We want to build a free-drifting profiling float for ocean research institutes and the national ocean observing programmes. It drifts deep with the current, comes up by itself measuring salinity, temperature and pressure on the way, sends the profile by satellite with a GPS fix, and goes down again. Nobody sees it again after launch. Plan on 720 a year. It has to work down to 2000 m, anywhere from the tropics to the ice edge, and do 150 profiles over four years with no service.

Two people must be able to carry it, so keep it under 30 kg. Our shipping crates take 1.75 m of length and 270 mm across. Crews lower it over the side on a 10 mm slip rope. At the surface it must stand upright with the antenna at least 150 mm out of calm water, and it shouldn't bob so much in a swell that it loses the link. Customers want the usual pumped CTD head, which has a 58 mm base and a 22 mm stem with an M20 x 1.5 thread. They also want a hydrophone with an M8 x 1 socket, for tracking where the float can't surface. The pressure sensor and other hull plugs have 7/16-20 studs to SAE J1926.

This is a middle-priced product: programmes buy in batches and compare, but a float lost in its first year costs us the customer. We have our own turning, milling, sheet metal, routing and assembly, and regular suppliers for castings, forgings, plastic and rubber mouldings, welding, gears, coatings and circuit boards.

**Design reasoning**

**Finding 230 millilitres at 202 bar**

At 2000 m the sea presses with 1030 x 9.81 x 2000 = 20.2 MPa. The float can only rise by growing at constant mass. I estimate that a hull of about 26 litres needs 210 ml to come from that depth to a warm tropical surface, and I want some more in hand for sinking. Dropping weights is out, because 150 profiles would need 150 weights.

I weigh two ways to move the volume. A small high-pressure pump with a reservoir is compact, but its return valve must hold 202 bar through every drift, and the oil moved must be metered. A piston in an oil cylinder is longer, but its position is its volume. I take the piston, and let it push oil into a rubber bladder under the hull, so that its seal never meets salt or grit.

With a bore of 38 mm and a stroke of 230 mm it moves 261 ml. I ballast the float 25 mm out from the inner stop. The controller ends each move 2 mm before a stop, which leaves 230 ml for rising and 26 ml for sinking. The force is 1134 mm2 x 20.2 MPa = 22.9 kN. A 50 mm bore would need 39.7 kN, or 35 N m at the screw, more than the 30 N m gearhead can take. A 30 mm bore needs 139 mm more stroke. Stroke counts twice in the engine's length, so the float would grow from 1.53 to 1.81 m and miss the crate.

The drive is a 20 x 5 ball screw. With seal friction the force is 23.4 kN, so the torque is 23.4 kN x 5 mm / 2 pi / 0.9, plus 1.7 N m for bearing and keys: 22.4 N m. The motor gives 19 mN m x 2160 x 0.6 = 24.6 N m. That is a margin of only 10% on an assumed gearbox efficiency of 0.6, and cold grease lowers it. So this stays open: I must measure the torque near 0 °C, and fit a stronger motor if it falls short. The present one moves the piston 0.135 mm/s on under an amp. A ball screw runs back under load, so the motor has a power-off brake: the sea puts 18.2 N m / 2160 = 8 mN m on it, and it holds 100.

The thrust must not reach the gearhead. A ring on the screw's shoulder passes it to a roller thrust bearing of 69 kN static, three times the load. From there it runs through the housing, nine radial M6 screws (22.9 kN / 9 / 20.1 mm2 = 127 MPa in shear) and the guide cylinder to the oil cylinder. The guide cylinder has two long slots, in which acetal keys take the nut's torque. I estimate 155 MPa at the slot ends, and 190 if the motor pushes to its current limit of 28.3 kN. The oil cylinder is waisted to 44 mm, where the oil puts 20.2 x (22² + 19²) / (22² - 19²) = 139 MPa round its inner wall.

Both stops act on the guide piston: the cylinder's end face at one end, a skirt on the bearing housing at the other. None of these turns, so the screw can't jam itself against a stop. A potentiometer geared 29:73 to the screw reads the position in 18.3 of its 20 turns.

**A wall that leaves some ballast**

The tube is 165 mm outside and 148 mm inside, in 6061-T6. At depth its bore sees 207 MPa round and 103 along, or 179 MPa equivalent, and about 185 under the shallow line turned at 222 mm. Yield is 240. The ends are held by the caps, but mid-length can buckle: an endless tube of this wall folds at 2E/(1-v²) x (8.5/156.5)³ = 25 MPa, too near 20.2 once it is slightly oval. So I leave a belt with a 144 mm bore from 386 to 664 mm. Making the whole tube that thick would add 1.8 kg, and the float carries only 0.2 kg of ballast to give back. The tube is bored half from each end, which leaves the belt in the middle.

The caps are turned domes with hollow insides and piloted spigots, each with two O-rings. A PTFE ring behind each O-ring closes the gap on its dry side. The exposed aluminium parts are anodised or painted. The head's bare stainless and titanium would still eat the aluminium, so each cap has an anode. The upper one holds 26 g x 2 Ah/g = 52 Ah, and four years take about 47. But only some 80% of such an anode can be counted on, or 42 Ah, so it misses: it must grow to 47 / 0.8 / 2 = 29.4 g, so 30 g.

**Standing up at the surface**

The three lithium packs weigh 2.7 kg and hold 90 Ah, where 150 profiles take about 72. The easy place for them is above the motor, beside the electronics. Changing places with the 0.9 kg chassis would lift the centre of gravity by 1.8 kg x 720 mm / 26.9 kg = 48 mm. It lies only 30 mm below the centre of buoyancy, so the float would roll over. The packs therefore stand round the oil cylinder in a routed HDPE cage.

To lift the antenna I need another 235 ml at the surface. From the piston that would be 207 mm more stroke, built for 202 bar. Air needs 0.1 bar. A small diaphragm pump fills a second bladder with air from the hull, and a solenoid valve lets it back before the dive. The bladder is two round rings, so its volume has a definite end. Both bladders sit inside a drained cowling.

The CTD is on top, where it meets undisturbed water on the way up. The antenna stands 43 mm off the axis and leans out 6 degrees, so that its 86 mm disc clears the CTD's guard. A split acetal disk, 232 mm across, sits in a groove three quarters of the way up the tube. It damps the bobbing and has a 12 mm hole in each half for the slip rope.

**Making 720, and opening them again**

At this volume I buy moulds only for the cowling and the four bladder skins. The cowling is rotomoulded shut, then cut open at both ends. Engine parts are mostly turned from bar and tube, cage plates and disk halves are routed, and the chassis and bulkhead are laser-cut. Gearmotor, screw, bearings, sensors, radio modules and packs are bought.

Assembly grows upward from the bottom cap: oil cylinder, cowling and air bladder, battery cage, piston and screw, bearing housing, motor plate, chassis. The engine is tested from a bench supply, then the packs go in and the tube slides over everything. One M5 screw draws the top cap onto a rod from the motor plate, so the engine ties both caps to the tube. Leads from the head plug in on top of the bulkhead, with slack to lift the cap 130 mm. Battery leads pass the motor plate in grommets, and no cable crosses a moving joint. Trim weights are reached by lifting the top cap. Packs and main ballast need the tube off, but the engine stays put.

**Against the brief**

- 2000 m: stresses lie under yield, but the hull has only 1.3 in hand. I estimate collapse at 26 MPa. To be tested under pressure, as the motor's torque is in the cold.
- Tropics to the ice edge: the piston gives 230 ml for rising, against my estimate of 210. To be tested; if it is too little, the stroke must grow, and the hull with it.
- 150 profiles in four years: 90 Ah against 72, on estimated consumption, and before what cold and self-discharge take from the cells. To be tested. The upper anode must grow to last as long.
- Under 30 kg: met, 26.9 kg with oil and ballast. That is 1.9 kg over my own 25 kg budget.
- Crate: met, 1.53 m long with both storage plugs seated, 1.55 m with the intake plug hanging loose on its lanyard, and 240 mm across.
- Slip rope: the hole passes 10 mm rope. The disk's grip in its shallow groove under 265 N is to be tested. That is only the float's weight, and a rolling ship jerks the rope, so before release the disk must also hold twice that, 530 N, as loose lifting gear does. If it slips, band and groove must grow, which costs weight.
- Antenna 150 mm clear: I estimate 195 mm in tropical water and 220 in ordinary water. To be tested.
- Upright, and steady in a swell: to be tested. With the air bladder full, gravity lies only 11 mm under buoyancy, which rights the float with 264 N x 11 mm x 0.5 = 1.5 N m at 30 degrees. A float trimmed at the end of its ballast range, in dense water and with the air pump stalled, could heel 23 degrees in a fresh wind. The brief wants it upright and linked at the surface, so that heel is still unsolved, though the outer edge of the antenna's disc, 113 mm off the axis, then stands 220 x 0.92 - 113 x 0.39 = 158 mm clear. If the link fails there, the tube must grow longer, to carry more ballast at the foot, with weight, collapse and the piston's 210 ml worked out anew.
- CTD, hydrophone and stud interfaces: met, with a 22 mm bore and M20 x 1.5 nut for the CTD's stem, an M8 x 1 post, and 7/16-20 ports to SAE J1926-1.
- 720 a year: the processes suit it, but the shop's hours are not costed.
- Price: not costed. Hours, moulds and bought parts must be summed before release.
- No losses in the first year: not shown. Whole floats must first run 150 cycles at 202 bar in cold water.

design.py (build123d, millimetres) builds the pieces and their assembly, and ends with product, the parts list, where each made piece names the folder of its shop programs. Its other words: bodies: what moves as one, the first standing still; joins: how the copies of a body hold; joints: a tree, each at 0 in the pose drawn; stops: copies that meet at the end of a range; couples: gears, screws, belts and cables; cables: drawn only; order: each copy with the way it comes from, and how far; show: about six seconds of the product at work; in_place: wound, tied or threaded where it sits; yearly: how many are made in a year; spec: the ratings, loads, sizes and flows of such a product; drives: what moves each axis; tools: tool points with their payload; unit: two parts of one bought reducer or screw. Part 1 of 4:

FILE: design.py
"""Ocean profiling float for 2000 m, lying on its two foam cradles.

A gearmotor turns a ball screw, the nut pushes a piston, and the piston pushes oil into a bladder under the hull.
Heights named _Z run along the hull from the tube's lower end toward the antenna.
"""

import math

from build123d import *


# ---- Hull
HULL_D, HULL_L = 165, 1025
HULL_BORE, SEAT_LEAD = 148, 3.5  # H8 where the caps sit; bored and turned round to 0.1: 180 MPa equivalent stress at 2000 dbar
BELT_BORE, BELT_Z, BELT_RAMP = 144, (386, 664), 6  # the wall is thicker at mid-length, where the tube would buckle: collapse at 26 MPa
BAND_D, BAND_W, BAND_RAMP = 172, 15, 3.5
MID_BAND_Z = (769, 800)
LINE_Z, LINE_W, LINE_DEPTH = 222, 1, 0.3  # its flanks slope at 45 degrees and leave no square edge

# ---- Damper disk
DISK_Z, DISK_D, DISK_T = 783, 232, 6
DISK_SEAT_D, DISK_PLAY, DISK_LEAD = 166, 0.4, 0.5  # its groove in the middle band, with both edges broken
LAP_L, LAP_SCREW_R, LAP_SCREW_Y = 14, 101, 7  # two halves, lapped and screwed
ROPE_D, ROPE_R = 12, 95  # for the slip rope that lowers the float from the ship

# ---- End caps; z = 0 is the face that bears on the tube
RIM_D, RIM_H, DOME_R, CAP_H = 168, 7, 83, 76
TOP_NECK_D, TOP_BLEND_R = 112, 5
LOW_NECK_D, LOW_NECK_H, LOW_FACE_D = 139.4, 63, 106
SPIGOT_D, SPIGOT_L, TOP_SPIGOT_L = HULL_BORE - 0.1, 25, 48  # the long one keeps the top cap square while its one screw draws it in
CAP_BORE = 132  # 5.25 under the O-ring grooves: 130 MPa, and 186 if the sea reaches the second ring
TOP_PILOT_BORE, TOP_PILOT_RAMP_Z, TOP_PILOT_RELIEF_Z = 138, (-21, -23.5), (-41, -21.5)  # behind the rings the long spigot is dry, and is thinned
CAP_RAMP, CAP_INNER_R, CAP_ARCH_R, CAP_DEPTH = 40, 76, 45, 58  # a shell of 7, 160 MPa; the arch carries the flat face
CAP_GROOVE_D, CAP_GROOVE_W, CAP_GROOVE_Z = 142.5, 5.9, (-7.5, -16)  # each for an O-ring of 3.5 and, on its dry side, a backup ring
SCARF_ANGLE, SCARF_GAP = 30, 0.1  # the cut in those backup rings, and in the piston's
CENTRE_PORT_D = 22
PRY_W, PRY_DEPTH, PRY_ANGLES = 10, 2.5, (24, 204)  # notches under the rims, for two levers
CLOCK_W, CLOCK_LEAD = 10, 2  # slot in the top spigot, which finds the bulkhead's tongue before the O-rings enter
CAP_FLOOR_T = CAP_H - CAP_DEPTH
CAP_THROUGH = CAP_FLOOR_T + 8  # ports break out on the arch

# ---- Small ports: SAE J1926-1 size 4 (7/16-20 UNF); their studs: SAE J1926-2, with the O-ring AS568-904
PORT_D, PORT_PITCH, PORT_DRILL, PORT_THREAD_L = 11.11, 1.27, 9.9, 14.5
PORT_SEAL_D, PORT_SEAL_L, PORT_SEAL_ANGLE, PORT_EDGE = 12.5, 2.4, 12, 0.25  # the O-ring's cone; its broken edge is 13 across, the ring on its stud 12.8
PORT_SEAT_D = PORT_SEAL_D - 2 * PORT_SEAL_L * math.tan(math.radians(PORT_SEAL_ANGLE))  # from here 45 degrees down to the thread
PORT_THREAD_START = PORT_SEAL_L + (PORT_SEAT_D - PORT_D) / 2
STUD_NECK_D, STUD_NECK_L, STUD_L, PORT_RING = 9.25, 2.3, 11, (8.92, 1.83)
HEX_AF, AIR_WAY_D = 16, 3
HEX_CORNERS = HEX_AF / math.cos(math.radians(30))
BLIND_PORT_DEPTH = 16.5

# ---- Places on the caps: radius, angle
ANTENNA_AT, ANTENNA_LEAN, ANTENNA_SPOT_D, ANTENNA_SPOT_DEPTH = (43, -76), 6, 21, 1.2
HYDROPHONE_AT = (45, 15)
PRESSURE_AT = (42, -122)
DRAW_AT = (45, 195)
EXHAUST_AT = (39, 57)
VACUUM_AT, SERVICE_AT = (45, 100), (45, 161)  # relief valve with the vacuum port, and the plug for bench commands
AIR_PORT_AT, AIR_SEAT_DEPTH, AIR_SEAT_L, AIR_SEAT_W, AIR_SPOT_D = (40, 75), 2, 26, HEX_AF + 0.2, 19  # the seat keeps the fitting from turning
AIR_LAND_BORE, AIR_LAND_L = 11.2, 4.4  # the air port has the small ports' mouth, and a plain bore in place of their thread
# The anodising insulates the caps, so each has its own anode, of aluminium-zinc-indium alloy at 2 Ah/g. In 4.1 years at 0.1 A/m2 the head's 130 cm2 of
# bare steel and titanium take 47 of the upper one's 52 Ah, and the foot's 20 cm2 take 7 of the lower one's 22; the float gets 17 g lighter by it
ANODE_AT, TOP_ANODE_AT, ANODE_D, ANODE_T, TOP_ANODE_T, ANODE_SCREW_DEPTH = (35, 255), (43, 130), 22, 12, 27, 9.5

# ---- Cowling
COWL_NECK_D, COWL_D = 148, 240
COWL_TOP_Z, COWL_NECK_Z, COWL_SHOULDER_Z, COWL_END_Z = -51, -67, -93, -155
COWL_NECK_R, COWL_SHOULDER_R, COWL_END_R = 8, 14, 6
COWL_SCREW_Z, COWL_SCREW_ANGLES, COWL_SCREW_DEPTH = -57, (0, 90, 180, 270), 9.5
VENT_D, VENT_AT, VENT_ANGLES, VENT_SLOPE = 8, (76, -68), (-20, 160), 45
COWL_WALL, COWL_MOUTH_D = 4, 204
LIMITER_D, LIMITER_L, LIMITER_HOLE_D = 8, 4.5, 7.9  # sleeves that take the screws' clamping
BASE_D, BASE_T, BASE_SCREW_R, BASE_SCREWS = 228, 4, 108, 6
DRAIN_D, DRAIN_R, DRAINS, BASE_HOLE_D = 16, 80, 6, 40

# ---- Bladders
BLADDER_D, BLADDER_SKIN, BLADDER_SEAM_W, BLADDER_SLOPE_W = 196, 2, 6, 9
# The air bladder is two round rings of 70 Shore A, which hold 230 ml and then grow only by stretching: 235 at the pump's cut-off, 0.1 bar over the sea,
# and 270 if the pump ran on to its 0.8 bar. The hull's vacuum of 0.2 bar and the sea flatten them when they are vented.
AIR_RINGS_R, AIR_RING_BORE, AIR_LINK_BORE, AIR_LINKS = (AIR_PORT_AT[0], 76), 20, 6, 4
AIR_SEAM_Z, AIR_HOLE_D, AIR_NECK_BORE, AIR_NECK_END_Z = -107.5, 30, 8, -81
OIL_SEAM_Z, OIL_RISE, OIL_NECK_BORE, OIL_NECK_END_Z = -132, 2, 14, -91
NECK_WALL, FILL_NECK_BORE, FILL_NECK_H = 2.5, 8, 16
TAIL_L, HOSE_BARB_L, AIR_SHANK_D, AIR_SHANK_L = 14, 12, 8, 21.5
OIL_FLANGE_D, OIL_FLANGE_T, OIL_KEY_AF = 16, 3, 6

# ---- Antenna, along its own axis, which leans outward so that the disc clears the CTD
ANTENNA_BASE_D, ANTENNA_BASE_L, STALK_D = 18, 30, 15
RADOME_D, RADOME_T, RADOME_R, RADOME_Z, STALK_BLEND_R = 86, 16, 7, 247, 6
STALK_WALL, STALK_SOCKET_D, STALK_START, FEED_D = 2.5, 15.1, 12, 5
FEED_SEAL_D, FEED_SEAL_END, FEED_FLANGE_T, FEED_GROOVE_Z = 8, 2, 2, 4.5  # seat of the pressure-proof feed-through
ANTENNA_FLATS_Z = (2.5, 7.5)  # spanner flats
GROUND_D, GROUND_T, GROUND_SOCKET_END = 70, 4, 2
ELEMENT_D, ELEMENT_T = 56, 8
STALK_BORE, STALK_L = STALK_D - 2 * STALK_WALL, RADOME_Z + GROUND_SOCKET_END - STALK_START

# ---- CTD and its guard; heights above the top cap
CTD_BASE_D, CTD_FLANGE_H, CTD_BASE_H = 58, 13, 41
GUARD_D, GUARD_BORE, GUARD_L = 48, 44, 220
GUARD_SLOT_L, GUARD_SLOT_W, GUARD_SLOT_FIRST, GUARD_SLOT_PITCH, GUARD_SLOTS = 40, 15, 43, 49, 4
GUARD_ROW_ANGLES = (-37, 53, 143, 233)
GUARD_SCREW_H, GUARD_SCREW_ANGLES = 15, (-64, 26, 116, 206)
CTD_SPIGOT_L, CELL_D, CELL_TOP, DUCT_TOP = 21, 15, 226, 240
RISER_TOP, EXHAUST_HOSE_Z, EXHAUST_TIE_Z = 172, (148, 236), 161
CTD_OUTLET_Z, ELBOW_AF, ELBOW_Z = 26, 12, (14, 31)
PLUG_H, INTAKE_PLUG_D, INTAKE_PLUG_L = 21, 9, 30
INTAKE_D, INTAKE_L = 8.6, 8  # the duct's mouth, which grips the soft plug

# ---- Hydrophone; heights above the top cap, the sleeve's above its own foot
POST_D, POST_L = 10, 48
SLEEVE_D, SLEEVE_L, SLEEVE_CONE_D, SLEEVE_CONE_L = 32, 90, 14, 9
SLEEVE_HOLE_D, SLEEVE_HOLE_Z, SLEEVE_ROW_ANGLE = 12, (40, 60, 80), -22
POST_COLLAR_D, POST_COLLAR_L = 11.5, 15.5  # the sleeve sits on it, so that its bore passes the hydrophone's O-ring (10.6 across) without touching
SLEEVE_BORE, SLEEVE_FLOOR, SLEEVE_POST_D, SLEEVE_LEAD, SLEEVE_SET_Z, SLEEVE_SET_ANGLE = 25, 16, POST_COLLAR_D + 0.1, 0.4, 11.5, 135
POST_SEAL_L, POST_STUD_D, POST_STUD_L, POST_BORE, POST_SET_D, POST_SET_W, HEX_H = 6, 8, 8, 4, 10.5, 4.4, 6
SMALL_GROOVE_W, SMALL_GROOVE_UNDER = 2.1, 2.4  # for O-rings of 1.5
HYDROPHONE_Z = POST_L + SLEEVE_FLOOR
POST_SHOULDER_Z, POST_GROOVE_Z, POST_SET_Z = HYDROPHONE_Z + POST_SEAL_L, HYDROPHONE_Z + 2, POST_L + SLEEVE_SET_Z

# ---- Buoyancy engine: 38 bore x 230 stroke = 261 ml, 22.9 kN at 20.2 MPa
# From 2000 dbar to a tropical surface the piston must give 210 ml; 230 ml lie beyond the ballast point, and 26 ml before it.
BORE, STROKE, BALLAST = 38, 230, 25  # drawn at the ballast point, so far out from the inner stop
STOP_SHORT = 2  # the controller's count limits end each move so far before the stops
OIL_ML = 350
LEAD, GEAR_RATIO = 5, 2160
FINE = 1.5  # pitch of the engine's large threads
RELIEF_W, RELIEF_UNDER, RELIEF_OVER = 3, 2.4, 0.4  # thread reliefs: width, under a male and over a female diameter
SEAL_GROOVE_W, SEAL_GROOVE_UNDER = 3.5, 4.1  # for O-rings of 2.5
FOOT_FLANGE_T, FOOT_THREAD_D, FOOT_THREAD_L, FOOT_SPIGOT_L, FOOT_GROOVE_Z = 8, 42, 12.5, 27, 20
PIN_D, PIN_DEPTH, FOOT_PIN_R, PISTON_PIN_R, COLLAR_PIN_ANGLES = 4, 5, 20, 12, (45, 135, 225, 315)  # holes for pin spanners; one in the foot then takes the cap's dowel
STEM_SEAL_L, STEM_GROOVE_Z, STEM_THREAD_D, STEM_L, OIL_WAY_D = 14, -9, 20, 29, 8
CYLINDER_D, CYLINDER_L, CYLINDER_MOUTH_L, WAIST_D, WAIST_START = 50, 283, 16, 44, 27
HEEL_D, HEEL_L, HEEL_AF, HEEL_FLATS_Z, CYLINDER_THREAD_L, NOSE_D, NOSE_L = 54, 18, 50, (4, 14), 33, 48.2, 6
COLLAR_D = 58
GUIDE_D, GUIDE_BORE, GUIDE_MOUTH_L, GUIDE_OVERLAP, GUIDE_SEAT_D = 56, 48, 15, 21, 48.5  # a wall of 4 along the key slots: 155 MPa at their ends, 190 at the current limit
GUIDE_WAIST_D, GUIDE_WAIST_START, GUIDE_END_L, ROD_WAIST_D, ROD_END_L, ROD_HOLE_D = 52, 300, 22, 28, 14, 6
PISTON_D, PISTON_L, PISTON_THREAD_D, PISTON_THREAD_L = BORE - 0.1, 22, 24, 11
PISTON_GROOVE_D, PISTON_GROOVE_Z, BACKUP_T, WEAR_GROOVE_Z, WEAR_W, WEAR_T = BORE - 4.2, (4, 9), 1.4, 12.5, 5.6, 1.5
WEAR_GROOVE_D, WEAR_GROOVE_W = BORE - 2 * WEAR_T - 0.05, WEAR_W + 0.2
ROD_D, ROD_BORE, ROD_L, ROD_THREAD_L, ROD_MOUTH_L = 34, 22, 232, 13, 15
SLIDER_D, SLIDER_L, SLIDER_THREAD_D, SLIDER_BAND_Z, SLIDER_BAND_D, SLIDER_SET_Z = 47, 28, 28, 1.5, 44.8, 22
KEY_L, KEY_W, KEY_Z, KEY_FLOOR_R, KEY_TOP_R, KEY_ANGLES = 18, 8, 18, 20.5, 27.5, (90, 270)
KEY_SLOT_W, KEY_PLAY = KEY_W + 0.2, 0.05
NUT_D, NUT_L, NUT_NOSE_L, SCREW_D, SCREW_L, JOURNAL_D = 36, 50, 12, 20, 297, 15
SKIRT_D, SKIRT_BORE, NUT_CLEAR = 47.6, 43, 2  # the housing's skirt is the inner stop; the nut then stands so far from the turning backing ring
HOUSING_SPIGOT_L, HOUSING_FLANGE_D, HOUSING_FLANGE_T, HOUSING_BORE = 21, 78, 10, 17
THRUST_D, THRUST_BORE, THRUST_T, THRUST_WASHER_T, THRUST_SEAT_Z, RADIAL_D, RADIAL_T = 42, 25, 11, 3, 5, 35, 11  # bearings 81105 and 7202 B
BACKING_D, BACKING_T, BACKING_HUB_L, LOCK_NUT_T, LOCK_NUT_AF, LOCK_SCREW_ANGLE, LOCK_SCREW_Z = 41, 8, 7.5, 8, 22, 30, 4.5
THRUST_SEAT_D, RADIAL_SEAT_D, BACKING_BORE = THRUST_D - 0.05, RADIAL_D - 0.01, JOURNAL_D - 0.03
HOUSING_SCREW_Z, HOUSING_SCREW_ANGLES, HOUSING_SCREW_DEPTH, HOUSING_HOLE_D = 12, range(0, 360, 40), 10, 6.2
SHAFT_D, DRIVE_KEY_W, DRIVE_KEY_L, KEYWAY_R = 12, 4, 16, 7.8  # DIN 6885
COUPLING_D, COUPLING_L, COUPLING_GAP, COUPLING_SET_Z, COUPLING_SET_ANGLE = 21, 38, 9, (9, 26), 120
MODULE, PINION_TEETH, WHEEL_TEETH, PINION_W, WHEEL_W, BACKLASH = 0.8, 29, 73, 6, 4, 0.06
WHEEL_HUB_D, WHEEL_HUB_L, POT_SHAFT_D, POT_BUSH_D, POT_D, POT_L, POT_LUG_D, POT_LUG_R = 14, 8, 6, 10, 22, 36, 2, 8.5
POT_X = MODULE * (PINION_TEETH + WHEEL_TEETH) / 2
SPACER_R, SPACER_D, SPACER_L, SPACER_BORE, SPACER_PILOT_D, SPACER_PILOT_L = 33, 12, 53, 5.5, 8, 2.5
PLATE_D, PLATE_T, PILOT_D, GEARHEAD_SCREW_R, GEARHEAD_SCREW_ANGLES = BELT_BORE - 1, 6, 32, 20, (45, 135, 225, 315)
WINDOW_D, WINDOW_R, WINDOW_ANGLES = 28, 53, (24, 90, 212, 268)
GEARHEAD_D, GEARHEAD_L, MOTOR_D, MOTOR_L, BRAKE_D, BRAKE_L = 52, 92, 45, 60, 36, 20

FOOT_Z = -CAP_DEPTH
CYLINDER_Z = FOOT_Z + FOOT_FLANGE_T
OUTER_STOP_Z = CYLINDER_Z + CYLINDER_L
GUIDE_Z = OUTER_STOP_Z - GUIDE_OVERLAP
SHOULDER_Z = OUTER_STOP_Z + STROKE + SLIDER_L + NUT_L + NUT_CLEAR
HOUSING_Z = SHOULDER_Z + BACKING_T + THRUST_T - THRUST_SEAT_Z
SKIRT_L = HOUSING_Z - OUTER_STOP_Z - STROKE - SLIDER_L
HOUSING_L = HOUSING_SPIGOT_L + HOUSING_FLANGE_T
GUIDE_L = HOUSING_Z + HOUSING_SPIGOT_L - GUIDE_Z
SPACER_Z = HOUSING_Z + HOUSING_L
COUPLING_Z = SPACER_Z + COUPLING_GAP
PLATE_Z = SPACER_Z + SPACER_L
DECK_Z = PLATE_Z + PLATE_T
WHEEL_Z = COUPLING_Z + COUPLING_L - (PINION_W + WHEEL_W) / 2
SLIDER_Z = OUTER_STOP_Z + STROKE - BALLAST
PISTON_Z = SLIDER_Z - ROD_L - PISTON_L
KEY_SLOT_L = STROKE + KEY_L + 2
KEY_SLOT_Z = GUIDE_OVERLAP + KEY_Z + STROKE / 2
WAIST_END = CYLINDER_L - NOSE_L - CYLINDER_THREAD_L

# ---- Battery cage, a spool on the oil cylinder, so low that the float stands upright; angles count from the potentiometer
# With the tube off and its clamp unscrewed, each pack lifts out through the frame, beside the guide cylinder.
ENGINE_TURN = DRAW_AT[1] - 180
TIE_R, TIE_ANGLES, TIE_AF, TIE_THREAD_L = (55, 34, 34), (60, 180, 300), 8, 10  # one stands outside the hose, two inside the ballast
DD_L, PACK_ENDS_L = 124.5, 9  # lithium DD cells, up to 33 x 124.5; tabs, diodes, fuses and end caps take the rest of a pack's length
PACK_R, PACK_ANGLES, PACK_T, PACK_WEB_T, PACK_L = 44, (0, 120, 240), 35, 24.5, 2 * DD_L + PACK_ENDS_L
TRAY_D, FRAME_D, TRAY_T, TRAY_BORE, TRAY_HOSE_D, POCKET_DEPTH, POCKET_PLAY = 122, BELT_BORE - 2, 8, CYLINDER_D + 0.5, 14, 5, 0.6
CLAMP_L, CLAMP_W, CLAMP_T, CLAMP_SCREW_Y, CLAMP_INSERT_D, CLAMP_INSERT_L, PACK_LEAD_D = 98, 26, 6, 42, 5, 6, 12
PILLAR_L, PILLAR_AF, PILLAR_THREAD_L = 30, 7, 10  # the packs reach up past the frame and the collar, so each clamp stands on two pillars
PAD_L, PAD_W, PAD_T, PAD_SQUEEZE, PAD_HOLE_D = CLAMP_L, PACK_WEB_T, 3, 1, 8.5  # a pad drops over the ends of its two pillars
HOSE_R, HOSE_D, HOSE_BORE, HOSE_HOLE_D = 45, 8, 5, 9
LEAD_R, LEAD_ANGLES, GROMMET_HOLE_D = 58, (320, 160, 240), 14
CAGE_Z = CYLINDER_Z + HEEL_L
PACK_Z = CAGE_Z + TRAY_T - POCKET_DEPTH
CLAMP_Z = PACK_Z + PACK_L + PAD_T - PAD_SQUEEZE
TRAY_TOP_Z = CLAMP_Z - PILLAR_L
TIE_L = TRAY_TOP_Z - CAGE_Z - 2 * TRAY_T
COLLAR_L = GUIDE_Z - TRAY_TOP_Z

# ---- Ballast: weights of 40 g on the lower tray, reached with the tube off, and of 4 g on the bulkhead, under the top cap
# With oil, leads and these weights the float has 26.9 kg, and hangs level at 2000 dbar with the piston at the ballast point.
# Its centre of gravity lies 30 under its centre of buoyancy; at the surface 11 with the piston out and the air bladder full (1.5 N m of righting at 30 degrees,
# the antenna 220 out of the water), and 10 at the pump's stall. With any number of weights it stands upright with up to 330 ml of air.
WEIGHT_D, WEIGHT_T, WEIGHT_R, WEIGHTS, FLANGE_NUT_H = 26, 10, 52, (2, 3), 5  # each of the two screws takes five
TRIM_T, TRIM_AT, TRIMS = 1, (51, 5), 3  # the stud takes twelve

# ---- Chassis; x runs up from the motor plate and y across
CHASSIS_L, CHASSIS_W, CHASSIS_OFFSET, SHEET_T, BEND_R = 352, 86, 27.5, 1.5, 2
END_FLANGE_H, SIDE_FLANGE_H, SIDE_FLANGE_X = 21, 12, (25, 324)
FLANGE_POINTS = [(35, 40), (-35, 40)]
BOARD_X, BOARD_L, BOARD_W, BOARD_T, STANDOFF_L = 184, 160, 76, 1.6, 10
BOARD_HOLES = [(x, y) for x in (5, 80, 155) for y in (-33, 33)]
BLOCK_AT, BLOCK_L, BLOCK_Y, BLOCK_T, BLOCK_PORT_X, BLOCK_SCREWS = (84, 22.5), 50, (-10, 18), 20, (-13, 13), [(-19, 12), (19, 12)]
AIR_THREAD_L = 6.5
PUMP_AT, PUMP_SCREWS = (168, BLOCK_AT[1]), [(-10, 0), (10, 0)]
MODEM_AT, MODEM_SIZE, MODEM_SCREWS = (243, 0), (80, 56, 22), [(x, y) for x in (-32, 32) for y in (-20, 20)]
GPS_AT, GPS_SIZE, GPS_SCREWS = (316, -4), (36, 46, 10), [(0, -17), (0, 17)]
BULKHEAD_D, BULKHEAD_Z, TONGUE_W, TONGUE_R = TOP_PILOT_BORE - 1, DECK_Z + CHASSIS_L, CLOCK_W - 0.5, (BELT_BORE - 1) / 2
BULKHEAD_TOP = BULKHEAD_Z + SHEET_T
CLOCK_END = BULKHEAD_TOP + 1.5 - HULL_L
CONVERTER_AT, CONVERTER_SIZE, CONVERTER_SCREWS = (0, 8), (70, 34, 16), [(-28, 0), (28, 0)]
RECEIVER_AT, RECEIVER_SIZE, RECEIVER_SCREWS = (27, -26), (42, 22, 12), [(-15, 0), (15, 0)]
DESICCANT_AT, GROMMET_AT = (-34, -30), (-6, -50)
COAX_AT, COAX_D, LINK_AT, LINK_D, PANEL_SOCKET_L = (0, 57), 6.35, (22, -52), 8, 10  # sockets for the leads of antenna and service plug
DRAW_POINT, DRAW_ROD_AF, DRAW_ROD_L, DRAW_THREAD_L, DRAW_FUNNEL_D, DRAW_FOOT_L = (-DRAW_AT[0], 0), 10, 423, 22.5, 8, 12
LOOP_R, LOOP_Z = 30, (1059, 1051, 1043, 1035, 1027)
SOCKETS = {  # on the controller board: x, y
    "pack 1": (9, -18), "pack 2": (9, 0), "pack 3": (9, 18), "service": (152, 0),
    "motor": (26, -31), "brake": (42, -31), "potentiometer": (66, -31), "modem": (96, -31), "CTD": (117, -31), "receiver": (138, -31),
    "valve": (34, 31), "air pump": (50, 31), "air pressure": (66, 31), "GPS": (117, 31),
}
PACK_PITCH = 3  # of the packs' plugs, Molex Micro-Fit 3.0

# ---- Cradles
AXIS_H, CRADLE_SIZE, CRADLE_X = 160, (105, 300, 151), (-105, 505)

# ---- Metric threads: pitch, clearance hole, countersink of ISO 10642
PITCH = {3: 0.5, 4: 0.7, 5: 0.8, 6: 1}
CLEAR = {3: 3.4, 4: 4.5, 5: 5.5, 6: 6.6}
SINK = {3: 6.8, 5: 11.3}
INSERT_D, STANDOFF_D, CLINCH_D = 4, 4.2, {4: 5.4, 5: 6.4}

BASE_UP = (Align.CENTER, Align.CENTER, Align.MIN)


# ======== Helpers

def polar(radius, angle):
    return radius * math.cos(math.radians(angle)), radius * math.sin(math.radians(angle))


def radial(radius, angle, z):
    """A place on a round wall, with its z pointing outward and its x along the wall."""
    return Rot(0, 0, angle) * Pos(radius, 0, z) * Rot(0, 90, 0)


def shifted(at, points):
    return [(at[0] + x, at[1] + y) for x, y in points]


def half_section(*corners):
    """Half section of a round piece from corners (diameter, z); a third number rounds the corner, or chamfers it if negative."""
    with BuildSketch(Plane.XZ) as section:
        Polygon(*[(c[0] / 2, c[1]) for c in corners], align=None)
        for d, z, size in (c for c in corners if len(c) == 3):
            corner = section.vertices().sort_by_distance((d / 2, z, 0))[0]
            fillet(corner, size) if size > 0 else chamfer(corner, -size)
    return section.sketch


def ring(outer, inner, z0, z1):
    return half_section((inner, z0), (outer, z0), (outer, z1), (inner, z1))


def dome(radius, z0, z1):
    """Half section of the slice of a sphere between two heights."""
    with BuildSketch(Plane.XZ) as section:
        Circle(radius)
        Polygon((0, z0), (radius + 1, z0), (radius + 1, z1), (0, z1), align=None, mode=Mode.INTERSECT)
    return section.sketch


def turned(*corners):
    with BuildPart() as part:
        revolve(half_section(*corners), Axis.Z)
    return part.part


def tube(outer, inner, z0, z1):
    return turned((inner, z0), (outer, z0), (outer, z1), (inner, z1))


def drilled(d, depth):
    """A blind hole below z = 0, with the drill's point."""
    return turned((0, 1), (d, 1), (d, -depth), (0, -depth - d / 2 * math.tan(math.radians(20))))


def tap_drill_depth(d, depth):
    return depth + 2.5 * PITCH[d]


def tapped(d, depth):
    return drilled(d - PITCH[d], tap_drill_depth(d, depth)) + tube(d, 0, -depth, 1)


def countersunk(d, depth):
    return turned((0, 0), (SINK[d], 0), (CLEAR[d], (CLEAR[d] - SINK[d]) / 2), (CLEAR[d], -depth), (0, -depth))


def port_mouth(d):
    """The O-ring's cone, with its broken edge and its 45 degree seat, which ends at that diameter."""
    end = -PORT_SEAL_L - (PORT_SEAT_D - d) / 2
    edge = PORT_EDGE / (1 - math.tan(math.radians(PORT_SEAL_ANGLE)))
    return turned((0, 0), (PORT_SEAL_D + 2 * PORT_EDGE, 0), (PORT_SEAL_D + 2 * (PORT_EDGE - edge), -edge), (PORT_SEAT_D, -PORT_SEAL_L), (d, end), (0, end))


def port(depth):
    return port_mouth(PORT_D) + turned((0, 0), (PORT_D, 0), (PORT_D, -PORT_THREAD_L), (PORT_DRILL, -PORT_THREAD_L), (PORT_DRILL, -depth), (0, -depth))


def gland(*shank):
    """Half section of an O-ring's neck; shank: the corners that follow."""
    return half_section((0, 0), (STUD_NECK_D, 0), (STUD_NECK_D, -STUD_NECK_L), (PORT_D, -STUD_NECK_L), *shank, (0, shank[-1][1]))


def stud():
    return gland((PORT_D, -STUD_L, -1))


def flats(across, z0, z1):
    """What is milled away for a spanner, toward +y and -y."""
    with BuildPart() as part:
        with Locations([(0, side * (across / 2 + 5), z0) for side in (-1, 1)]):
            Box(across, 10, z1 - z0, align=BASE_UP)
    return part.part


def hexagon(across_flats, z=0):
    with BuildSketch(Plane.XY.offset(z)) as section:
        RegularPolygon(across_flats / 2, 6, major_radius=False)
    return section.sketch


def barb(d, root, tip):
    """Half section of a hose tail from root to tip, with one bead."""
    way = math.copysign(1, tip - root)
    return half_section((0, root), (d, root), (d, tip - 4.5 * way), (d + 0.8, tip - 3.5 * way), (d + 0.8, tip - 3 * way), (d - 0.6, tip), (0, tip))


def gear(teeth):
    """Involute spur gear, 20 degrees, with a tooth on +x."""
    pitch_r = MODULE * teeth / 2
    base_r, root_r, tip_r = pitch_r * math.cos(math.radians(20)), pitch_r - 1.25 * MODULE, pitch_r + MODULE
    involute = lambda r: math.degrees(math.tan(math.acos(base_r / r)) - math.acos(base_r / r)) if r > base_r else 0
    half = lambda r: 90 / teeth - math.degrees(BACKLASH / 2 / pitch_r) + involute(pitch_r) - involute(r)
    radii = [root_r + (tip_r - root_r) * k / 4 for k in range(5)]
    with BuildSketch() as section:
        with BuildLine():
            for angle in (360 * k / teeth for k in range(teeth)):
                rising, falling = ([polar(r, angle + side * half(r)) for r in radii] for side in (-1, 1))
                Spline(rising)
                Line(rising[-1], falling[-1])
                Spline(falling)
                Line(falling[0], polar(root_r, angle + 360 / teeth - half(root_r)))
        make_face()
    return section.sketch


def hose(outer, inner, radius, *corners):
    with BuildPart() as part:
        with BuildLine() as path:
            FilletPolyline(*corners, radius=radius)
        with BuildSketch(Plane(corners[0], z_dir=Vector(corners[1]) - Vector(corners[0]))):
            Circle(outer / 2)
            if inner:
                Circle(inner / 2, mode=Mode.SUBTRACT)
        sweep(path=path.wire())
    return part.part


ANTENNA_PORT = Rot(0, 0, ANTENNA_AT[1]) * Pos(ANTENNA_AT[0], 0, CAP_H - ANTENNA_SPOT_DEPTH) * Rot(0, ANTENNA_LEAN, 0)
TOP_ANODE_SEAT = Pos(*polar(*TOP_ANODE_AT), CAP_H)
CLOCK_MOUTH = Rot(0, 0, ENGINE_TURN) * Pos((TOP_PILOT_BORE + SPIGOT_D) / 4, 0, -TOP_SPIGOT_L)
AIR_PORT = Rot(0, 0, -AIR_PORT_AT[1]) * Pos(AIR_PORT_AT[0], 0, CAP_H - AIR_SEAT_DEPTH) * Rot(0, 0, 90)  # the bottom cap is fitted upside down
ANODE_SEAT = Pos(*polar(ANODE_AT[0], -ANODE_AT[1]), CAP_H)
DOWEL_SEAT = Pos(*polar(FOOT_PIN_R, -ENGINE_TURN), CAP_DEPTH) * Rot(180, 0, 0)
OIL_PORT = Pos(0, 0, -STEM_L) * Rot(180, 0, 0)
LOW_PRY_ANGLES = [-angle for angle in PRY_ANGLES]
FOOT_PINS, PISTON_PINS = ([Pos(side * radius, 0) * Rot(180, 0, 0) for side in (-1, 1)] for radius in (FOOT_PIN_R, PISTON_PIN_R))
VENTS = [Rot(0, 0, angle) * Pos(VENT_AT[0], 0, VENT_AT[1] - COWL_TOP_Z) * Rot(0, VENT_SLOPE, 0) for angle in VENT_ANGLES]
BASE_SCREW_POINTS = [polar(BASE_SCREW_R, 30 + 360 * k / BASE_SCREWS) for k in range(BASE_SCREWS)]
DRAIN_POINTS = [polar(DRAIN_R, 360 * k / DRAINS) for k in range(DRAINS)]
TIE_POINTS = [polar(*at) for at in zip(TIE_R, TIE_ANGLES)]
CLAMP_POINTS = [(0, side * CLAMP_SCREW_Y) for side in (-1, 1)]
PACK_SEATS = [Rot(0, 0, angle) * Pos(PACK_R, 0) for angle in PACK_ANGLES]
CLAMP_SEATS = [seat * Pos(x, y) for seat in PACK_SEATS for x, y in CLAMP_POINTS]
SPACER_POINTS = [polar(SPACER_R, angle) for angle in TIE_ANGLES]
LEAD_POINTS = [polar(LEAD_R, angle) for angle in LEAD_ANGLES]
WINDOW_POINTS = [polar(WINDOW_R, angle) for angle in WINDOW_ANGLES]
GEARHEAD_POINTS = [polar(GEARHEAD_SCREW_R, angle) for angle in GEARHEAD_SCREW_ANGLES]
HOSE_POINT, TRAY_HOSE_POINT = polar(HOSE_R, TIE_ANGLES[0]), polar((HOSE_R + AIR_PORT_AT[0]) / 2, TIE_ANGLES[0])
WEIGHT_POINTS = [polar(WEIGHT_R, angle) for angle in TIE_ANGLES[1:]]
STANDOFF_POINTS = shifted((BOARD_X, 0), BOARD_HOLES)
CHASSIS_SCREW_POINTS = shifted(BLOCK_AT, BLOCK_SCREWS) + shifted(PUMP_AT, PUMP_SCREWS) + shifted(MODEM_AT, MODEM_SCREWS) + shifted(GPS_AT, GPS_SCREWS)
BULKHEAD_SCREW_POINTS = shifted(CONVERTER_AT, CONVERTER_SCREWS) + shifted(RECEIVER_AT, RECEIVER_SCREWS) + [DESICCANT_AT]
GUARD_SLOT_Z = [GUARD_SLOT_FIRST + GUARD_SLOT_PITCH * k for k in range(GUARD_SLOTS)]


# ======== Hull and what stands outside it

def make_hull_tube():
    low, high = MID_BAND_Z
    groove_w, line_d = DISK_T + DISK_PLAY, HULL_D - 2 * LINE_DEPTH
    with BuildPart() as part:
        revolve(ring(HULL_D, HULL_BORE, 0, HULL_L), Axis.Z)
        revolve(half_section((HULL_D, 0), (BAND_D, 0, -1), (BAND_D, BAND_W), (HULL_D, BAND_W + BAND_RAMP)), Axis.Z)
        revolve(half_section((HULL_BORE, 0), (HULL_BORE + 2, 0), (HULL_BORE, SEAT_LEAD)), Axis.Z, mode=Mode.SUBTRACT)
        split(bisect_by=Plane.XY.offset(HULL_L / 2), keep=Keep.BOTTOM)
        mirror(about=Plane.XY.offset(HULL_L / 2))
        revolve(half_section((HULL_BORE, BELT_Z[0] - BELT_RAMP), (BELT_BORE, BELT_Z[0]), (BELT_BORE, BELT_Z[1]), (HULL_BORE, BELT_Z[1] + BELT_RAMP)), Axis.Z)
        revolve(half_section((HULL_D, low - BAND_RAMP), (BAND_D, low), (BAND_D, high), (HULL_D, high + BAND_RAMP)), Axis.Z)
        revolve(ring(BAND_D, DISK_SEAT_D, DISK_Z - groove_w / 2, DISK_Z + groove_w / 2), Axis.Z, mode=Mode.SUBTRACT)
        chamfer(part.edges(Select.LAST).filter_by(GeomType.CIRCLE).group_by(SortBy.RADIUS)[-1], DISK_LEAD)
        revolve(half_section((HULL_D, LINE_Z), (line_d, LINE_Z + LINE_DEPTH), (line_d, LINE_Z + LINE_W - LINE_DEPTH), (HULL_D, LINE_Z + LINE_W)), Axis.Z, mode=Mode.SUBTRACT)
    return part.part


def cap_hollow():
    """Half section: a ramp from the spigot's bore out to a sphere, and an arch from there to the flat floor."""
    with BuildSketch(Plane.XZ) as section:
        Circle(CAP_INNER_R)
        Polygon((0, 0), (CAP_BORE / 2, 0), (CAP_BORE / 2 + CAP_DEPTH * math.tan(math.radians(CAP_RAMP)), CAP_DEPTH), (0, CAP_DEPTH), align=None, mode=Mode.INTERSECT)
        fillet(section.vertices().group_by(Axis.Y)[-1].sort_by(Axis.X)[-1], CAP_ARCH_R)
        fillet(section.vertices().sort_by(Axis.X)[-1], 8)
    return section.sketch


def cap(neck, spigot_l, pry_angles):
    """A domed cap with its spigot, two seal grooves, two pry notches and the centre port."""
    with BuildPart() as part:
        revolve(half_section((0, -spigot_l), (SPIGOT_D - 2, -spigot_l), (SPIGOT_D, 3 - spigot_l), (SPIGOT_D, 0), (RIM_D, 0), (RIM_D, RIM_H, -0.8), (0, RIM_H)), Axis.Z)
        revolve(dome(DOME_R, RIM_H, LOW_NECK_H), Axis.Z)
        revolve(neck, Axis.Z)
        revolve(half_section((0, -spigot_l), (CAP_BORE + 2, -spigot_l), (CAP_BORE, 1 - spigot_l), (CAP_BORE, 0), (0, 0)), Axis.Z, mode=Mode.SUBTRACT)
        revolve(cap_hollow(), Axis.Z, mode=Mode.SUBTRACT)
        revolve(half_section((0, CAP_DEPTH), (CENTRE_PORT_D + 1.6, CAP_DEPTH), (CENTRE_PORT_D, CAP_DEPTH + 1.5), (CENTRE_PORT_D, CAP_H - 1.5), (CENTRE_PORT_D + 1.6, CAP_H), (0, CAP_H)), Axis.Z, mode=Mode.SUBTRACT)
        for z in CAP_GROOVE_Z:
            revolve(ring(SPIGOT_D, CAP_GROOVE_D, z - CAP_GROOVE_W / 2, z + CAP_GROOVE_W / 2), Axis.Z, mode=Mode.SUBTRACT)
        with Locations([polar(RIM_D / 2, angle) for angle in pry_angles]):
            Cylinder(PRY_W / 2, PRY_DEPTH, align=BASE_UP, mode=Mode.SUBTRACT)
    return part.part


def make_top_cap():
    neck_root = (0, TOP_NECK_D / 2, math.sqrt(DOME_R**2 - (TOP_NECK_D / 2)**2))
    with BuildPart() as part:
        add(cap(half_section((0, RIM_H), (TOP_NECK_D, RIM_H), (TOP_NECK_D, CAP_H, -0.8), (0, CAP_H)), TOP_SPIGOT_L, PRY_ANGLES))
        fillet(part.edges().filter_by(GeomType.CIRCLE).sort_by_distance(neck_root)[0], TOP_BLEND_R)
        revolve(half_section((0, -TOP_SPIGOT_L), (TOP_PILOT_BORE + 2, -TOP_SPIGOT_L), (TOP_PILOT_BORE, 1 - TOP_SPIGOT_L), (TOP_PILOT_BORE, TOP_PILOT_RAMP_Z[1]),
                             (CAP_BORE, TOP_PILOT_RAMP_Z[0]), (0, TOP_PILOT_RAMP_Z[0])), Axis.Z, mode=Mode.SUBTRACT)
        revolve(ring(SPIGOT_D, CAP_GROOVE_D, *TOP_PILOT_RELIEF_Z), Axis.Z, mode=Mode.SUBTRACT)
        with Locations([(*polar(*at), CAP_H) for at in (HYDROPHONE_AT, PRESSURE_AT, VACUUM_AT, SERVICE_AT)]):
            add(port(CAP_THROUGH), mode=Mode.SUBTRACT)
        with Locations((*polar(*DRAW_AT), CAP_H)):
            add(port(BLIND_PORT_DEPTH), mode=Mode.SUBTRACT)
            Hole(CLEAR[5] / 2, CAP_THROUGH)
        with Locations(ANTENNA_PORT):
            add(port(CAP_THROUGH), mode=Mode.SUBTRACT)
            Cylinder(ANTENNA_SPOT_D / 2, 5, align=BASE_UP, mode=Mode.SUBTRACT)
        with Locations(TOP_ANODE_SEAT):
            add(tapped(5, ANODE_SCREW_DEPTH), mode=Mode.SUBTRACT)
        with Locations(CLOCK_MOUTH):
            Box(CLOCK_W, CLOCK_W, TOP_SPIGOT_L + CLOCK_END, align=BASE_UP, mode=Mode.SUBTRACT)
            Cone(CLOCK_W / 2 + CLOCK_LEAD, 0, CLOCK_W / 2 + CLOCK_LEAD, align=BASE_UP, mode=Mode.SUBTRACT)
    return part.part

def make_bottom_cap():
    with BuildPart() as part:
        add(cap(half_section((0, RIM_H), (LOW_NECK_D, RIM_H), (LOW_NECK_D, LOW_NECK_H, -1), (LOW_FACE_D, LOW_NECK_H, 5), (LOW_FACE_D, CAP_H, -1), (0, CAP_H)), SPIGOT_L, LOW_PRY_ANGLES))
        with BuildSketch(AIR_PORT):
            SlotOverall(AIR_SEAT_L, AIR_SEAT_W)
        extrude(amount=AIR_SEAT_DEPTH, mode=Mode.SUBTRACT)
        with Locations(AIR_PORT):
            add(port_mouth(AIR_LAND_BORE), mode=Mode.SUBTRACT)
            Hole(AIR_LAND_BORE / 2, AIR_LAND_L)
            Hole((AIR_SHANK_D + 0.4) / 2, CAP_THROUGH)
            add(tube(AIR_SPOT_D, 0, -CAP_THROUGH, AIR_SEAT_DEPTH - CAP_FLOOR_T), mode=Mode.SUBTRACT)
        with Locations(DOWEL_SEAT):
            add(drilled(PIN_D, PIN_DEPTH + 1), mode=Mode.SUBTRACT)
        with Locations([radial(LOW_NECK_D / 2, angle, -COWL_SCREW_Z) for angle in COWL_SCREW_ANGLES]):
            add(tapped(6, COWL_SCREW_DEPTH), mode=Mode.SUBTRACT)
        with Locations(ANODE_SEAT):
            add(tapped(5, ANODE_SCREW_DEPTH), mode=Mode.SUBTRACT)
    return part.part


def make_damper_half():
    """Both ends are halved; the second copy lies upside down."""
    bore_r = (DISK_SEAT_D + DISK_PLAY) / 2
    with BuildPart() as part:
        with BuildSketch():
            Circle(DISK_D / 2)
            Circle(bore_r, mode=Mode.SUBTRACT)
            Rectangle(2 * bore_r, DISK_D, align=(Align.CENTER, Align.MAX), mode=Mode.SUBTRACT)
            with Locations((0, 0.2 - LAP_L)):
                Rectangle(DISK_D, DISK_D, align=(Align.CENTER, Align.MAX), mode=Mode.SUBTRACT)
        extrude(amount=DISK_T / 2, both=True)
        Box(DISK_D, 2 * LAP_L, DISK_T, align=BASE_UP, mode=Mode.SUBTRACT)
        with Locations([(x, LAP_SCREW_Y) for x in (-LAP_SCREW_R, LAP_SCREW_R)]):
            Hole(INSERT_D / 2)
        with Locations([Pos(x, -LAP_SCREW_Y, -DISK_T / 2) * Rot(180, 0, 0) for x in (-LAP_SCREW_R, LAP_SCREW_R)]):
            add(countersunk(3, DISK_T), mode=Mode.SUBTRACT)
        with Locations((0, ROPE_R)):
            Hole(ROPE_D / 2)
    return part.part


def cowling_skin(inset, lid):
    """The closed moulding, so far under its outside, with a lid that stands so high over the neck; z = 0 is the neck's edge."""
    neck, shoulder, end = (z - COWL_TOP_Z for z in (COWL_NECK_Z, COWL_SHOULDER_Z, COWL_END_Z))
    drop = inset * math.tan(math.atan2((COWL_D - COWL_NECK_D) / 2, neck - shoulder) / 2)
    neck_d, skirt_d = COWL_NECK_D - 2 * inset, COWL_D - 2 * inset
    return half_section((0, lid - inset), (neck_d, lid - inset, COWL_END_R - inset), (neck_d, neck - drop, COWL_NECK_R + inset),
                        (skirt_d, shoulder - drop, COWL_SHOULDER_R - inset), (skirt_d, end + inset, COWL_END_R - inset), (0, end + inset))


def make_cowling():
    end = COWL_END_Z - COWL_TOP_Z
    with BuildPart() as part:
        revolve(cowling_skin(0, 2 * COWL_END_R), Axis.Z)
        revolve(cowling_skin(COWL_WALL, 2 * COWL_END_R), Axis.Z, mode=Mode.SUBTRACT)
        split(bisect_by=Plane.XY, keep=Keep.BOTTOM)
        with Locations((0, 0, end)):
            Hole(COWL_MOUTH_D / 2, COWL_WALL + 1)
            with Locations(BASE_SCREW_POINTS):
                Hole(INSERT_D / 2, COWL_WALL + 1)
        with Locations([radial(COWL_NECK_D / 2, angle, COWL_SCREW_Z - COWL_TOP_Z) for angle in COWL_SCREW_ANGLES]):
            Hole(LIMITER_HOLE_D / 2, 2 * COWL_WALL)
        with Locations(VENTS):
            Hole(VENT_D / 2, 2 * COWL_WALL)
    return part.part


def make_cowling_base():
    with BuildPart() as part:
        with BuildSketch():
            Circle(BASE_D / 2)
            Circle(BASE_HOLE_D / 2, mode=Mode.SUBTRACT)
            with Locations(DRAIN_POINTS):
                Circle(DRAIN_D / 2, mode=Mode.SUBTRACT)
        extrude(amount=-BASE_T)
        with Locations(BASE_SCREW_POINTS):
            add(countersunk(3, BASE_T), mode=Mode.SUBTRACT)
    return part.part


def oil_dish(lift):
    """Half section of what lies under the oil bladder's skin (lift 0), or under its outside (lift = the skin); z = 0 is the seam."""
    foot = BLADDER_D - 2 * BLADDER_SEAM_W + lift / 2
    return half_section((foot, lift), (foot - 2 * BLADDER_SLOPE_W, OIL_RISE + lift, 6 + lift), (0, OIL_RISE + lift), (0, lift))


def oil_skin(neck_bore, neck_h):
    with BuildPart() as part:
        revolve(ring(BLADDER_D, 0, 0, BLADDER_SKIN), Axis.Z)
        revolve(oil_dish(BLADDER_SKIN), Axis.Z)
        revolve(oil_dish(0), Axis.Z, mode=Mode.SUBTRACT)
        with Locations((0, 0, OIL_RISE)):
            Cylinder(neck_bore / 2 + NECK_WALL, neck_h - OIL_RISE, align=BASE_UP)
            Hole(neck_bore / 2)
    return part.part


def make_oil_bladder_top():
    return oil_skin(OIL_NECK_BORE, OIL_NECK_END_Z - OIL_SEAM_Z)


def make_oil_bladder_bottom():
    """Its neck is the highest point when the float stands on its head: the oil is filled and bled there."""
    return oil_skin(FILL_NECK_BORE, FILL_NECK_H)


def air_rings(lift):
    """Half of the air bladder's two rings and of the narrow links that stay open between them: their room (lift 0), or their outside (lift = the skin)."""
    inner, outer = AIR_RINGS_R
    with BuildPart() as part:
        with BuildSketch(Plane.XZ):
            with Locations([(radius, 0) for radius in AIR_RINGS_R]):
                Circle(AIR_RING_BORE / 2 + lift)
            split(bisect_by=Plane.ZX)
        revolve(axis=Axis.Z)
        with BuildSketch(*[radial(inner, 360 * (k + 0.5) / AIR_LINKS, 0) for k in range(AIR_LINKS)]):
            Circle(AIR_LINK_BORE / 2 + lift)
            split(bisect_by=Plane.ZY)
        extrude(amount=outer - inner)
    return part.part


def air_skin(neck_bore=0):
    """z = 0 is the seam, which is bonded round both rings and between them."""
    with BuildPart() as part:
        revolve(ring(BLADDER_D, AIR_HOLE_D, 0, BLADDER_SKIN), Axis.Z)
        add(air_rings(BLADDER_SKIN))
        if neck_bore:
            with Locations((AIR_PORT_AT[0], 0)):
                Cylinder(neck_bore / 2 + NECK_WALL, AIR_NECK_END_Z - AIR_SEAM_Z, align=BASE_UP)
                Hole(neck_bore / 2)
        add(air_rings(0), mode=Mode.SUBTRACT)
    return part.part


def make_air_bladder_top():
    return air_skin(AIR_NECK_BORE)


def make_air_bladder_bottom():
    return air_skin()


# ======== Head

def hex_head(height):
    """A length of hexagon bar with a chamfered top."""
    with BuildPart() as part:
        extrude(hexagon(HEX_AF), height)
        revolve(half_section((HEX_AF - 1, height), (HEX_AF + 4, height - 1.5), (HEX_AF + 4, height)), Axis.Z, mode=Mode.SUBTRACT)
    return part.part


def make_seal_plug():
    with BuildPart() as part:
        add(hex_head(PLUG_H))
        revolve(stud(), Axis.Z)
    return part.part


def make_hydrophone_post():
    """The hydrophone seals on the post's end and is screwed tight against its shoulder, with M8 x 1."""
    top = POST_SHOULDER_Z + POST_STUD_L
    with BuildPart() as part:
        add(hex_head(HEX_H))
        revolve(stud(), Axis.Z)
        revolve(half_section((0, HEX_H), (POST_D, HEX_H), (POST_D, POST_SHOULDER_Z, -0.3), (POST_STUD_D, POST_SHOULDER_Z), (POST_STUD_D, top, -0.7), (0, top)), Axis.Z)
        revolve(ring(POST_D, POST_D - SMALL_GROOVE_UNDER, POST_GROOVE_Z, POST_GROOVE_Z + SMALL_GROOVE_W), Axis.Z, mode=Mode.SUBTRACT)
        revolve(half_section((POST_D, POST_L - 1.5), (POST_COLLAR_D, POST_L), (POST_COLLAR_D, POST_L + POST_COLLAR_L, -0.3), (POST_D, POST_L + POST_COLLAR_L)), Axis.Z)
        revolve(ring(POST_COLLAR_D, POST_SET_D, POST_SET_Z - POST_SET_W / 2, POST_SET_Z + POST_SET_W / 2), Axis.Z, mode=Mode.SUBTRACT)
        Hole(POST_BORE / 2)
    return part.part


def make_hydrophone_sleeve():
    with BuildPart() as part:
        revolve(half_section((SLEEVE_POST_D, 0, -SLEEVE_LEAD), (SLEEVE_CONE_D, 0), (SLEEVE_D, SLEEVE_CONE_L), (SLEEVE_D, SLEEVE_L, -0.8), (SLEEVE_BORE, SLEEVE_L), (SLEEVE_BORE, SLEEVE_FLOOR), (SLEEVE_POST_D, SLEEVE_FLOOR)), Axis.Z)
        with Locations([radial(0, angle, z) for angle in (0, 90) for z in SLEEVE_HOLE_Z]):
            Hole(SLEEVE_HOLE_D / 2, SLEEVE_D)
        with Locations(radial(SLEEVE_D / 2, SLEEVE_SET_ANGLE, SLEEVE_SET_Z)):
            Hole(4 / 2, SLEEVE_D / 2)
    return part.part


def make_ctd_guard():
    with BuildPart() as part:
        revolve(half_section((GUARD_BORE, 0), (GUARD_D, 0, -0.5), (GUARD_D, GUARD_L, -1), (GUARD_BORE, GUARD_L)), Axis.Z)
        with BuildSketch(*[radial(0, angle, z) for angle in (0, 90) for z in GUARD_SLOT_Z]):
            SlotOverall(GUARD_SLOT_L, GUARD_SLOT_W)
        extrude(amount=GUARD_D, both=True, mode=Mode.SUBTRACT)
        with Locations([radial(GUARD_D / 2, angle - GUARD_ROW_ANGLES[0], GUARD_SCREW_H) for angle in GUARD_SCREW_ANGLES]):
            Hole(CLEAR[3] / 2, 6)
    return part.part


def make_antenna_base():
    """The feed-through in its floor closes the hull; the glued joints above it only keep the antenna dry."""
    floor = STALK_START - FEED_FLANGE_T
    with BuildPart() as part:
        revolve(half_section((0, 0), (ANTENNA_BASE_D, 0), (ANTENNA_BASE_D, ANTENNA_BASE_L - 2), (ANTENNA_BASE_D - 1.6, ANTENNA_BASE_L), (STALK_SOCKET_D, ANTENNA_BASE_L), (STALK_SOCKET_D, floor),
                             (FEED_SEAL_D + 1, floor), (FEED_SEAL_D, floor - 1), (FEED_SEAL_D, FEED_SEAL_END), (0, FEED_SEAL_END)), Axis.Z)
        revolve(stud(), Axis.Z)
        Hole(FEED_D / 2)
        add(flats(HEX_AF, *ANTENNA_FLATS_Z), mode=Mode.SUBTRACT)
    return part.part


def make_antenna_stalk():
    return tube(STALK_D, STALK_BORE, 0, STALK_L)


def make_ground_plate():
    """Closes the radome from below and blends into the stalk."""
    boss_d, boss_l = STALK_D + 1.6, STALK_BLEND_R + 1
    with BuildPart() as part:
        revolve(half_section((STALK_SOCKET_D, -boss_l), (boss_d, -boss_l), (boss_d, 0, STALK_BLEND_R), (GROUND_D - 0.1, 0), (GROUND_D - 0.1, GROUND_T, -0.5), (FEED_D, GROUND_T), (FEED_D, GROUND_SOCKET_END), (STALK_SOCKET_D, GROUND_SOCKET_END)), Axis.Z)
    return part.part


def make_radome():
    with BuildPart() as part:
        revolve(half_section((0, 0), (RADOME_D, 0, RADOME_R), (RADOME_D, RADOME_T, RADOME_R), (0, RADOME_T)), Axis.Z)
        Hole(GROUND_D / 2, GROUND_T)
        Hole(ELEMENT_D / 2, GROUND_T + ELEMENT_T)
    return part.part


# ======== Buoyancy engine

def make_cylinder_foot():
    """Closes the oil cylinder, carries it on the bottom cap and leads the oil to the bladder."""
    seat = FOOT_FLANGE_T
    with BuildPart() as part:
        revolve(half_section((0, 0), (CYLINDER_D, 0), (CYLINDER_D, seat), (FOOT_THREAD_D, seat), (FOOT_THREAD_D, seat + FOOT_THREAD_L, -1), (BORE - 0.05, seat + FOOT_THREAD_L), (BORE - 0.05, seat + FOOT_SPIGOT_L, -1), (0, seat + FOOT_SPIGOT_L)), Axis.Z)
        revolve(half_section((0, 0), (CENTRE_PORT_D - 0.05, 0), (CENTRE_PORT_D - 0.05, -STEM_SEAL_L), (STEM_THREAD_D, -STEM_SEAL_L), (STEM_THREAD_D, -STEM_L, -1), (0, -STEM_L)), Axis.Z)
        revolve(ring(FOOT_THREAD_D, FOOT_THREAD_D - RELIEF_UNDER, seat, seat + RELIEF_W), Axis.Z, mode=Mode.SUBTRACT)
        revolve(ring(STEM_THREAD_D, STEM_THREAD_D - RELIEF_UNDER, -STEM_SEAL_L - RELIEF_W, -STEM_SEAL_L), Axis.Z, mode=Mode.SUBTRACT)
        for d, z in ((BORE, seat + FOOT_GROOVE_Z), (CENTRE_PORT_D, STEM_GROOVE_Z)):
            revolve(ring(d, d - SEAL_GROOVE_UNDER, z, z + SEAL_GROOVE_W), Axis.Z, mode=Mode.SUBTRACT)
        Hole(OIL_WAY_D / 2)
        with Locations(OIL_PORT):
            add(port(BLIND_PORT_DEPTH), mode=Mode.SUBTRACT)
        with Locations(FOOT_PINS):
            add(drilled(PIN_D + 0.1, PIN_DEPTH + 0.5), mode=Mode.SUBTRACT)
    return part.part


def make_oil_fitting():
    """The bladder is clamped to it on the bench; a key through the filler neck screws both into the foot."""
    with BuildPart() as part:
        revolve(ring(OIL_FLANGE_D, 0, 0, OIL_FLANGE_T), Axis.Z)
        revolve(stud(), Axis.Z)
        revolve(barb(OIL_NECK_BORE + 0.3, OIL_FLANGE_T, OIL_FLANGE_T + TAIL_L), Axis.Z)
        extrude(hexagon(OIL_KEY_AF, -STUD_L), STUD_L + OIL_FLANGE_T + TAIL_L, mode=Mode.SUBTRACT)
    return part.part


def threaded_mouth(d, length):
    """Half section of a female thread that rises from z = 0 and ends in a relief."""
    return half_section((0, 0), (d, 0), (d, length - RELIEF_W), (d + RELIEF_OVER, length - RELIEF_W), (d + RELIEF_OVER, length), (0, length))


def waist(d, waist_d, start, end):
    """Half section of what is turned away between a tube's ends, to save weight."""
    ramp = d - waist_d
    return half_section((d, start), (waist_d, start + ramp), (waist_d, end - ramp), (d, end))


def make_oil_cylinder():
    """Its heel carries the battery cage, its nose centres the guide cylinder, and its end face is the piston's outer stop."""
    nose = CYLINDER_L - NOSE_L
    with BuildPart() as part:
        revolve(half_section((BORE + 1.6, 0), (HEEL_D, 0), (HEEL_D, HEEL_L), (CYLINDER_D, HEEL_L), (CYLINDER_D, nose - 1), (NOSE_D, nose), (NOSE_D, CYLINDER_L, -0.6),
                             (BORE + 1.2, CYLINDER_L), (BORE, CYLINDER_L - 2), (BORE, CYLINDER_MOUTH_L + 2.5), (BORE + 1.6, CYLINDER_MOUTH_L)), Axis.Z)
        revolve(threaded_mouth(FOOT_THREAD_D, CYLINDER_MOUTH_L), Axis.Z, mode=Mode.SUBTRACT)
        revolve(waist(CYLINDER_D, WAIST_D, WAIST_START, WAIST_END), Axis.Z, mode=Mode.SUBTRACT)
        add(flats(HEEL_AF, *HEEL_FLATS_Z), mode=Mode.SUBTRACT)
    return part.part


def make_collar():
    """Clamps the battery cage on the oil cylinder; the guide cylinder is locked against it."""
    with BuildPart() as part:
        revolve(half_section((CYLINDER_D, 0), (COLLAR_D, 0), (COLLAR_D, COLLAR_L, -0.5), (CYLINDER_D, COLLAR_L)), Axis.Z)
        with Locations([radial(COLLAR_D / 2, angle, COLLAR_L / 2) for angle in COLLAR_PIN_ANGLES]):
            Hole(PIN_D / 2, 6)
    return part.part


def make_guide_cylinder():
    seat = GUIDE_L - HOUSING_SPIGOT_L - 1
    with BuildPart() as part:
        revolve(half_section((GUIDE_BORE, 0), (GUIDE_D, 0), (GUIDE_D, GUIDE_L), (GUIDE_SEAT_D, GUIDE_L, -0.5), (GUIDE_SEAT_D, seat), (GUIDE_BORE, seat - 0.5)), Axis.Z)
        revolve(threaded_mouth(CYLINDER_D, GUIDE_MOUTH_L), Axis.Z, mode=Mode.SUBTRACT)
        revolve(half_section((0, 0), (NOSE_D + 0.05, 0), (NOSE_D + 0.05, GUIDE_OVERLAP + 0.8), (GUIDE_BORE, GUIDE_OVERLAP + 1.3), (0, GUIDE_OVERLAP + 1.3)), Axis.Z, mode=Mode.SUBTRACT)
        revolve(waist(GUIDE_D, GUIDE_WAIST_D, GUIDE_WAIST_START, GUIDE_L - GUIDE_END_L), Axis.Z, mode=Mode.SUBTRACT)
        with BuildSketch(radial(0, KEY_ANGLES[0], KEY_SLOT_Z)):
            SlotOverall(KEY_SLOT_L, KEY_SLOT_W)
        extrude(amount=GUIDE_D, both=True, mode=Mode.SUBTRACT)
        with Locations([radial(GUIDE_D / 2, angle, HOUSING_Z + HOUSING_SCREW_Z - GUIDE_Z) for angle in HOUSING_SCREW_ANGLES]):
            Hole(HOUSING_HOLE_D / 2, 6)
    return part.part


def make_piston():
    top = PISTON_L + PISTON_THREAD_L
    with BuildPart() as part:
        revolve(half_section((0, 0), (PISTON_D, 0, -1), (PISTON_D, PISTON_L, -0.4), (PISTON_THREAD_D, PISTON_L), (PISTON_THREAD_D, top, -1), (0, top)), Axis.Z)
        revolve(ring(PISTON_D, PISTON_GROOVE_D, *PISTON_GROOVE_Z), Axis.Z, mode=Mode.SUBTRACT)
        revolve(ring(PISTON_D, WEAR_GROOVE_D, WEAR_GROOVE_Z, WEAR_GROOVE_Z + WEAR_GROOVE_W), Axis.Z, mode=Mode.SUBTRACT)
        revolve(ring(PISTON_THREAD_D, PISTON_THREAD_D - RELIEF_UNDER, PISTON_L, PISTON_L + RELIEF_W), Axis.Z, mode=Mode.SUBTRACT)
        with Locations(PISTON_PINS):
            add(drilled(PIN_D, PIN_DEPTH), mode=Mode.SUBTRACT)
    return part.part
